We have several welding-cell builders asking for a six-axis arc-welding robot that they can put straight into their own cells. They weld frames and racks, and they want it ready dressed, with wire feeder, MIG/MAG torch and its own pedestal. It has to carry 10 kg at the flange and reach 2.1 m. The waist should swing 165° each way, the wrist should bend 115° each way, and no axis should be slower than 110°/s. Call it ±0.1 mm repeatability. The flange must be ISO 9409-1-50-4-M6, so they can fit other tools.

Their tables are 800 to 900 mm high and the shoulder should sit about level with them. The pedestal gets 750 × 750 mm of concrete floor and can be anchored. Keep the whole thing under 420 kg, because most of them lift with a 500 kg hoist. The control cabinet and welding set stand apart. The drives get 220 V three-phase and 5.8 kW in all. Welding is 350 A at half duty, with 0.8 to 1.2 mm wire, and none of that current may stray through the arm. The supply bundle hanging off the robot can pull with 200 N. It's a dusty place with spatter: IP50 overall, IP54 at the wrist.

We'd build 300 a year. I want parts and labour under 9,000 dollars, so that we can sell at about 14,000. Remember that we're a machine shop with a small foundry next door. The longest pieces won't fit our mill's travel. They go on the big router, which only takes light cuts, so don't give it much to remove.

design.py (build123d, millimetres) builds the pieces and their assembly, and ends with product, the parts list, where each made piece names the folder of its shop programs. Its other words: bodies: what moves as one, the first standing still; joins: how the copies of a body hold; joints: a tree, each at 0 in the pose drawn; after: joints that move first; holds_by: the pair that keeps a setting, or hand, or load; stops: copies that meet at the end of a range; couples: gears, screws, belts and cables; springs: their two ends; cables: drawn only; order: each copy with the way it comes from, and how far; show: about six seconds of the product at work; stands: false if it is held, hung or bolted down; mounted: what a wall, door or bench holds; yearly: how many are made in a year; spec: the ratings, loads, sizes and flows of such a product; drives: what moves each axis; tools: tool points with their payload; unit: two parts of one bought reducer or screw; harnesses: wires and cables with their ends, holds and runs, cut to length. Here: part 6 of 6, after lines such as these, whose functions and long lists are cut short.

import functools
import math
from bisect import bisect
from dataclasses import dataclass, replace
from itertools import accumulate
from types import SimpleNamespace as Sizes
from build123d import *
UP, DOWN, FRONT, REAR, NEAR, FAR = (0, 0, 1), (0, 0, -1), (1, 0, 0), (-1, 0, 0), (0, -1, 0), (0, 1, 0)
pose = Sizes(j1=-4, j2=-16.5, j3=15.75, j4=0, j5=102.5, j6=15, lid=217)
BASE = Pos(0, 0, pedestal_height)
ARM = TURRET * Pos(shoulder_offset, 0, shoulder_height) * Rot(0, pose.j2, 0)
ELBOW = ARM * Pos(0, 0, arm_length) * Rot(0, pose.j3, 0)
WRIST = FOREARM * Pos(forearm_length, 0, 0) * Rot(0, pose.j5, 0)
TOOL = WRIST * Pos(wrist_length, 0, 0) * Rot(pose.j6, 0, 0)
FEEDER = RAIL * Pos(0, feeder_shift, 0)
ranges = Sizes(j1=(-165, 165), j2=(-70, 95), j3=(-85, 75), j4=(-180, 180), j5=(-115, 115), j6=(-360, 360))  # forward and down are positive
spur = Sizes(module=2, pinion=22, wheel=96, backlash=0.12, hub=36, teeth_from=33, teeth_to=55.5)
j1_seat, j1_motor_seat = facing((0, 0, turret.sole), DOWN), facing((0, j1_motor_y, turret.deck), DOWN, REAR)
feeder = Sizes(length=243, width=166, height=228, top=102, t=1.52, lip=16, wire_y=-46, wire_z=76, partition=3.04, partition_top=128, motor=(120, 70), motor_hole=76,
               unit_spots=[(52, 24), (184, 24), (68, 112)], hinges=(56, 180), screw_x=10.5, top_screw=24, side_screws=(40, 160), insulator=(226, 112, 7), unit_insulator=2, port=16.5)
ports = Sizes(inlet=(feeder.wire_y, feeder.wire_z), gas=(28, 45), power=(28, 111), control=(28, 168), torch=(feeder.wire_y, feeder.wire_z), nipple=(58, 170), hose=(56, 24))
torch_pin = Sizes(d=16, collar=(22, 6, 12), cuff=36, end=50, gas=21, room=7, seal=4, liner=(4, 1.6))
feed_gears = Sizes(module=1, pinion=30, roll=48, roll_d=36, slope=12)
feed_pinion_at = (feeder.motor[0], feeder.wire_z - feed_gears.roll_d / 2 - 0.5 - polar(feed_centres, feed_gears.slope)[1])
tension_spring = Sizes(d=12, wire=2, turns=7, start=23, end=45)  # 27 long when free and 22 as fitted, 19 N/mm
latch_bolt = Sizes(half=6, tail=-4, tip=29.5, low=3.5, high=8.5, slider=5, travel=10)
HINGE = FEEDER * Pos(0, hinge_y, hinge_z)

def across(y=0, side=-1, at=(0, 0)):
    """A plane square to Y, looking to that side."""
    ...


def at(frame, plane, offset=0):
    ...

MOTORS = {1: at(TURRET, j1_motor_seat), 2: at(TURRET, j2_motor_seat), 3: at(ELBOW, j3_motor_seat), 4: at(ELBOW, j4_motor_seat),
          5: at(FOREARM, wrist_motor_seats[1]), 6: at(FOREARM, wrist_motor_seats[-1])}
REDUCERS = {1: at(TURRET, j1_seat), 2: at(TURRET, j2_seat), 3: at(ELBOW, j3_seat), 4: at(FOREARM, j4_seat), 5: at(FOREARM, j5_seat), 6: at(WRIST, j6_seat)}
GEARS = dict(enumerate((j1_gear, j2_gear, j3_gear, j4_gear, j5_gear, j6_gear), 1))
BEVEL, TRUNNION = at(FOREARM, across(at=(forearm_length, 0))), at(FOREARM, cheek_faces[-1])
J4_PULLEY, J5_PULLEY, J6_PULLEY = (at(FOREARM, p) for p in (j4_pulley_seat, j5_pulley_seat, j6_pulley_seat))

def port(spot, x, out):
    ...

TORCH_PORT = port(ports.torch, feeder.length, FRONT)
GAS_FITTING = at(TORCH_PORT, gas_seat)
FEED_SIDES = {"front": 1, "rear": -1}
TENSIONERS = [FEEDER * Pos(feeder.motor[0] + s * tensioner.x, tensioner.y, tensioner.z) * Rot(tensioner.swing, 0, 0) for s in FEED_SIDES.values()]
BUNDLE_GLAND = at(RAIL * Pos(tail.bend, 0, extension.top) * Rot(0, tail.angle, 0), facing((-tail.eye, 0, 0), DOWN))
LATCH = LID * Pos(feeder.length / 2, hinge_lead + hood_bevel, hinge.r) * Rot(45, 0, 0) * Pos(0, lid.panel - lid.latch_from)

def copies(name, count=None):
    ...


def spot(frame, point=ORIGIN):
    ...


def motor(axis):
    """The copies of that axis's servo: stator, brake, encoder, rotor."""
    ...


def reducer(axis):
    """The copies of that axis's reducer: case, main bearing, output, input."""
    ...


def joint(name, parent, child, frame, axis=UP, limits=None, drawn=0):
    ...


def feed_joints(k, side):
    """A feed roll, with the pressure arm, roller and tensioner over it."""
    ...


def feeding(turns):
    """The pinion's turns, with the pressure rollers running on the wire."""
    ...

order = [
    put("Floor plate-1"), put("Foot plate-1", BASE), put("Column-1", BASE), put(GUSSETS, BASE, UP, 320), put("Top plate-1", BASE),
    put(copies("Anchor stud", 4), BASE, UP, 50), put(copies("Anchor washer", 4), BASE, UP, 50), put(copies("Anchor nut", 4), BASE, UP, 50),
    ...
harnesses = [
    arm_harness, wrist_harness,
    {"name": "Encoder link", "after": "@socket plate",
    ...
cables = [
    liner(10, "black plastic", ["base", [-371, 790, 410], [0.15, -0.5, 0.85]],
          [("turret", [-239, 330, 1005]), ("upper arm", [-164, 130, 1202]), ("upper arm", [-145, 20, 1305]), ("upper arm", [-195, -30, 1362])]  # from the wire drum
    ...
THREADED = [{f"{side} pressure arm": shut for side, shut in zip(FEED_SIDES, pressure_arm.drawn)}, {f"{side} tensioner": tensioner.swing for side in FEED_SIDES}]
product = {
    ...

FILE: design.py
    # The ranges are the controller's, which also keeps the arm off the base and the floor; the robot works behind a fence with a gate interlock.
    # J1, J2 and J3 meet a buffer 1 to 3 degrees past each end.
    "joints": [
        joint("J1", "base", "turret", at(BASE, j1_seat), DOWN, ranges.j1, pose.j1), joint("J2", "turret", "upper arm", ARM, FAR, ranges.j2, pose.j2),
        joint("J3", "upper arm", "elbow", ELBOW, FAR, ranges.j3, pose.j3), joint("J4", "elbow", "forearm", REDUCERS[4], UP, ranges.j4, pose.j4),
        joint("J5", "forearm", "wrist", WRIST, FAR, ranges.j5, pose.j5), joint("J6", "wrist", "tool", TOOL, FRONT, ranges.j6, pose.j6),
        joint("J1 input", "turret", "J1 input", REDUCERS[1], DOWN), joint("J1 rotor", "turret", "J1 rotor", MOTORS[1], DOWN),
        joint("J2 rotor", "turret", "J2 rotor", MOTORS[2], DOWN), joint("J3 rotor", "elbow", "J3 rotor", MOTORS[3], DOWN),
        joint("J4 input", "elbow", "J4 input", REDUCERS[4]), joint("J4 rotor", "elbow", "J4 rotor", MOTORS[4]),
        joint("J5 input", "forearm", "J5 input", J5_PULLEY), joint("J5 rotor", "forearm", "J5 rotor", MOTORS[5]),
        # The bevel shaft runs in the forearm's trunnion, on the J5 axis; its angle counts from the wrist body, which carries the mating gear
        joint("J6 input", "wrist", "J6 input", REDUCERS[6]), joint("bevel shaft", "wrist", "bevel shaft", TRUNNION), joint("J6 rotor", "forearm", "J6 rotor", MOTORS[6]),
        joint("lid", "elbow", "lid", HINGE * Pos(feeder.length / 2, 0), FRONT, (0, pose.lid)) | {"holds_by": "hand", "after": {**THREADED[0], **THREADED[1], "latch": latch_bolt.travel}},
        joint("latch", "lid", "latch bolt", LATCH * Pos(0, 0, 6), NEAR, (0, latch_bolt.travel)) | {"type": "slide", "holds_by": ["Latch bolt-1", "Lid latch-1"]},
        joint("wire feed", "elbow", "feed pinion", at(FEEDER, across(at=feed_pinion_at))),
        *(one for k, side in enumerate(FEED_SIDES) for one in feed_joints(k, side)),
    ],
    "stops": [{"joint": "lid", "at": 0, "between": ["Feeder lid-1", "Lid bumper-1"]}, {"joint": "lid", "at": pose.lid, "between": ["Feeder lid-1", "Feeder rear-1"]},
              *({"joint": "latch", "at": limit, "between": ["Latch bolt-1", "Lid latch-1"]} for limit in (0, latch_bolt.travel)),
              *({"joint": name, "at": shut, "between": [f"Pressure roller-{k}", f"Feed roll-{k}"]} for k, (name, shut) in enumerate(THREADED[0].items(), 1))],
    "springs": [{"copy": f"Tensioner spring-{k}", "from": [f"{side} cup", spot(place, (0, 0, tension_spring.start))], "to": [f"{side} tensioner", spot(place, (0, 0, tension_spring.end))]}
                for k, (side, place) in enumerate(zip(FEED_SIDES, TENSIONERS), 1)],
    "couples": [
        *({"follows": follower, "drive": f"J{axis}", "ratio": sense * GEARS[axis].ratio, "between": [reducer(axis)[3], reducer(axis)[2]], "unit": True}
          for axis, follower, sense in ((1, "J1 input", -1), (2, "J2 rotor", 1), (3, "J3 rotor", -1), (4, "J4 input", -1), (5, "J5 input", -1), (6, "J6 input", -1))),
        {"follows": "J1 rotor", "drive": "J1 input", "ratio": -spur.wheel / spur.pinion, "between": ["J1 pinion-1", "J1 centre gear-1"]},
        {"follows": "J4 rotor", "drive": "J4 input", "between": ["J4 motor pulley-1", "J4 pulley-1"], "belt": "J4 belt-1"},
        {"follows": "J5 rotor", "drive": "J5 input", "between": ["Motor pulley-1", "J5 pulley-1"], "belt": "J5 belt-1"},
        {"follows": "bevel shaft", "drive": "J6 input", "ratio": -1, "between": ["Mitre gear-1", "Mitre gear-2"]},
        {"follows": "J6 rotor", "drive": "bevel shaft", "between": ["Motor pulley-2", "Motor pulley-3"], "belt": "J6 belt-1"},
        *({"follows": name, "drive": "wire feed", "ratio": -feed_gears.pinion / feed_gears.roll, "between": [f"Feed roll-{k}", "Feed pinion-1"]} for k, name in ((1, "front roll"), (2, "rear roll"))),
    ],
    # Ratings: the motor's torque through the gearing at 70 to 80% (less the drag of the seals in J4), or the reducer's own limit where that is lower
    "drives": [
        *({"joint": f"J{axis}", "by": [motor(axis)[0], motor(axis)[3]], "rated": rated, "peak": peak, "speed": speed, "brake": True} | ({"with": "J5"} if axis == 6 else {})
          for axis, rated, peak, speed in ((1, 980, 2450, 110), (2, 1078, 2690, 115), (3, 385, 1020, 134), (4, 52, 190, 250), (5, 29, 56, 270), (6, 10, 30, 336))),
        {"joint": "wire feed", "by": ["Feed unit-1", "Feed pinion-1"], "rated": 2, "peak": 4, "speed": 1500, "brake": False},
    ],
    "tools": [{"on": "Tool flange-1", "at": spot(TOOL), "payload_kg": 10}],
    "cables": cables,
    "harnesses": harnesses,
    "order": order,
    "show": [
        *({"move": move, "seconds": 0.3} for move in THREADED),
        {"move": {"latch": latch_bolt.travel}, "seconds": 0.1}, {"move": {"lid": pose.lid}, "seconds": 0.6}, {"move": {"latch": 0}, "seconds": 0.1},
        {"move": {"J1": -25, "J2": 42, "J3": -8, "J4": 20, "J5": -58, "J6": -35}, "seconds": 1.5},
        {"move": {"J1": 0, "J2": 34, "J3": 2, "J4": 0, "J5": -62, "J6": -15, **feeding(2)}, "seconds": 1.2, "steady": True},
        {"move": {"J1": 28, "J2": 42, "J3": -8, "J4": -20, "J5": -58, "J6": 10, **feeding(4)}, "seconds": 1.2, "steady": True},
        {"move": {"J1": 0, "J2": 0, "J3": 0, "J4": 0, "J5": 0, "J6": 0}, "seconds": 1.5},
    ],
    "stands": False,
    "mounted": ["Floor plate-1", *copies("Anchor stud", 4)],
    # 230 kg of robot, and an estimated 130 kg of pedestal and 10 kg of welding outfit
    "spec": {"grams": 370000, "volts": 220, "watts": 5800, "ip": 50, "mates": [["Tool flange-1", "PCD 50"]],
             "loads": [{"on": "Bundle bracket-1", "newtons": 200, "way": [0, 0, -1], "at": spot(BUNDLE_GLAND)}, {"on": "Tool flange-1", "newtons": 100, "way": [0, 0, -1], "at": spot(TOOL)}],
             # Hoses take the gas from the valve to the torch's plug, and from there to the torch
             "flows": [{"of": "argon", "bar": 4, "in": spot(port(ports.gas, -10, REAR)), "out": spot(port(ports.gas, 33, FRONT)), "bore": 3},
                       {"of": "argon", "bar": 0.5, "in": spot(GAS_FITTING, (0, 0, 14)), "out": spot(TORCH_PORT, (0, 2.75, torch_pin.end - 2)), "bore": 1.2}]},
}
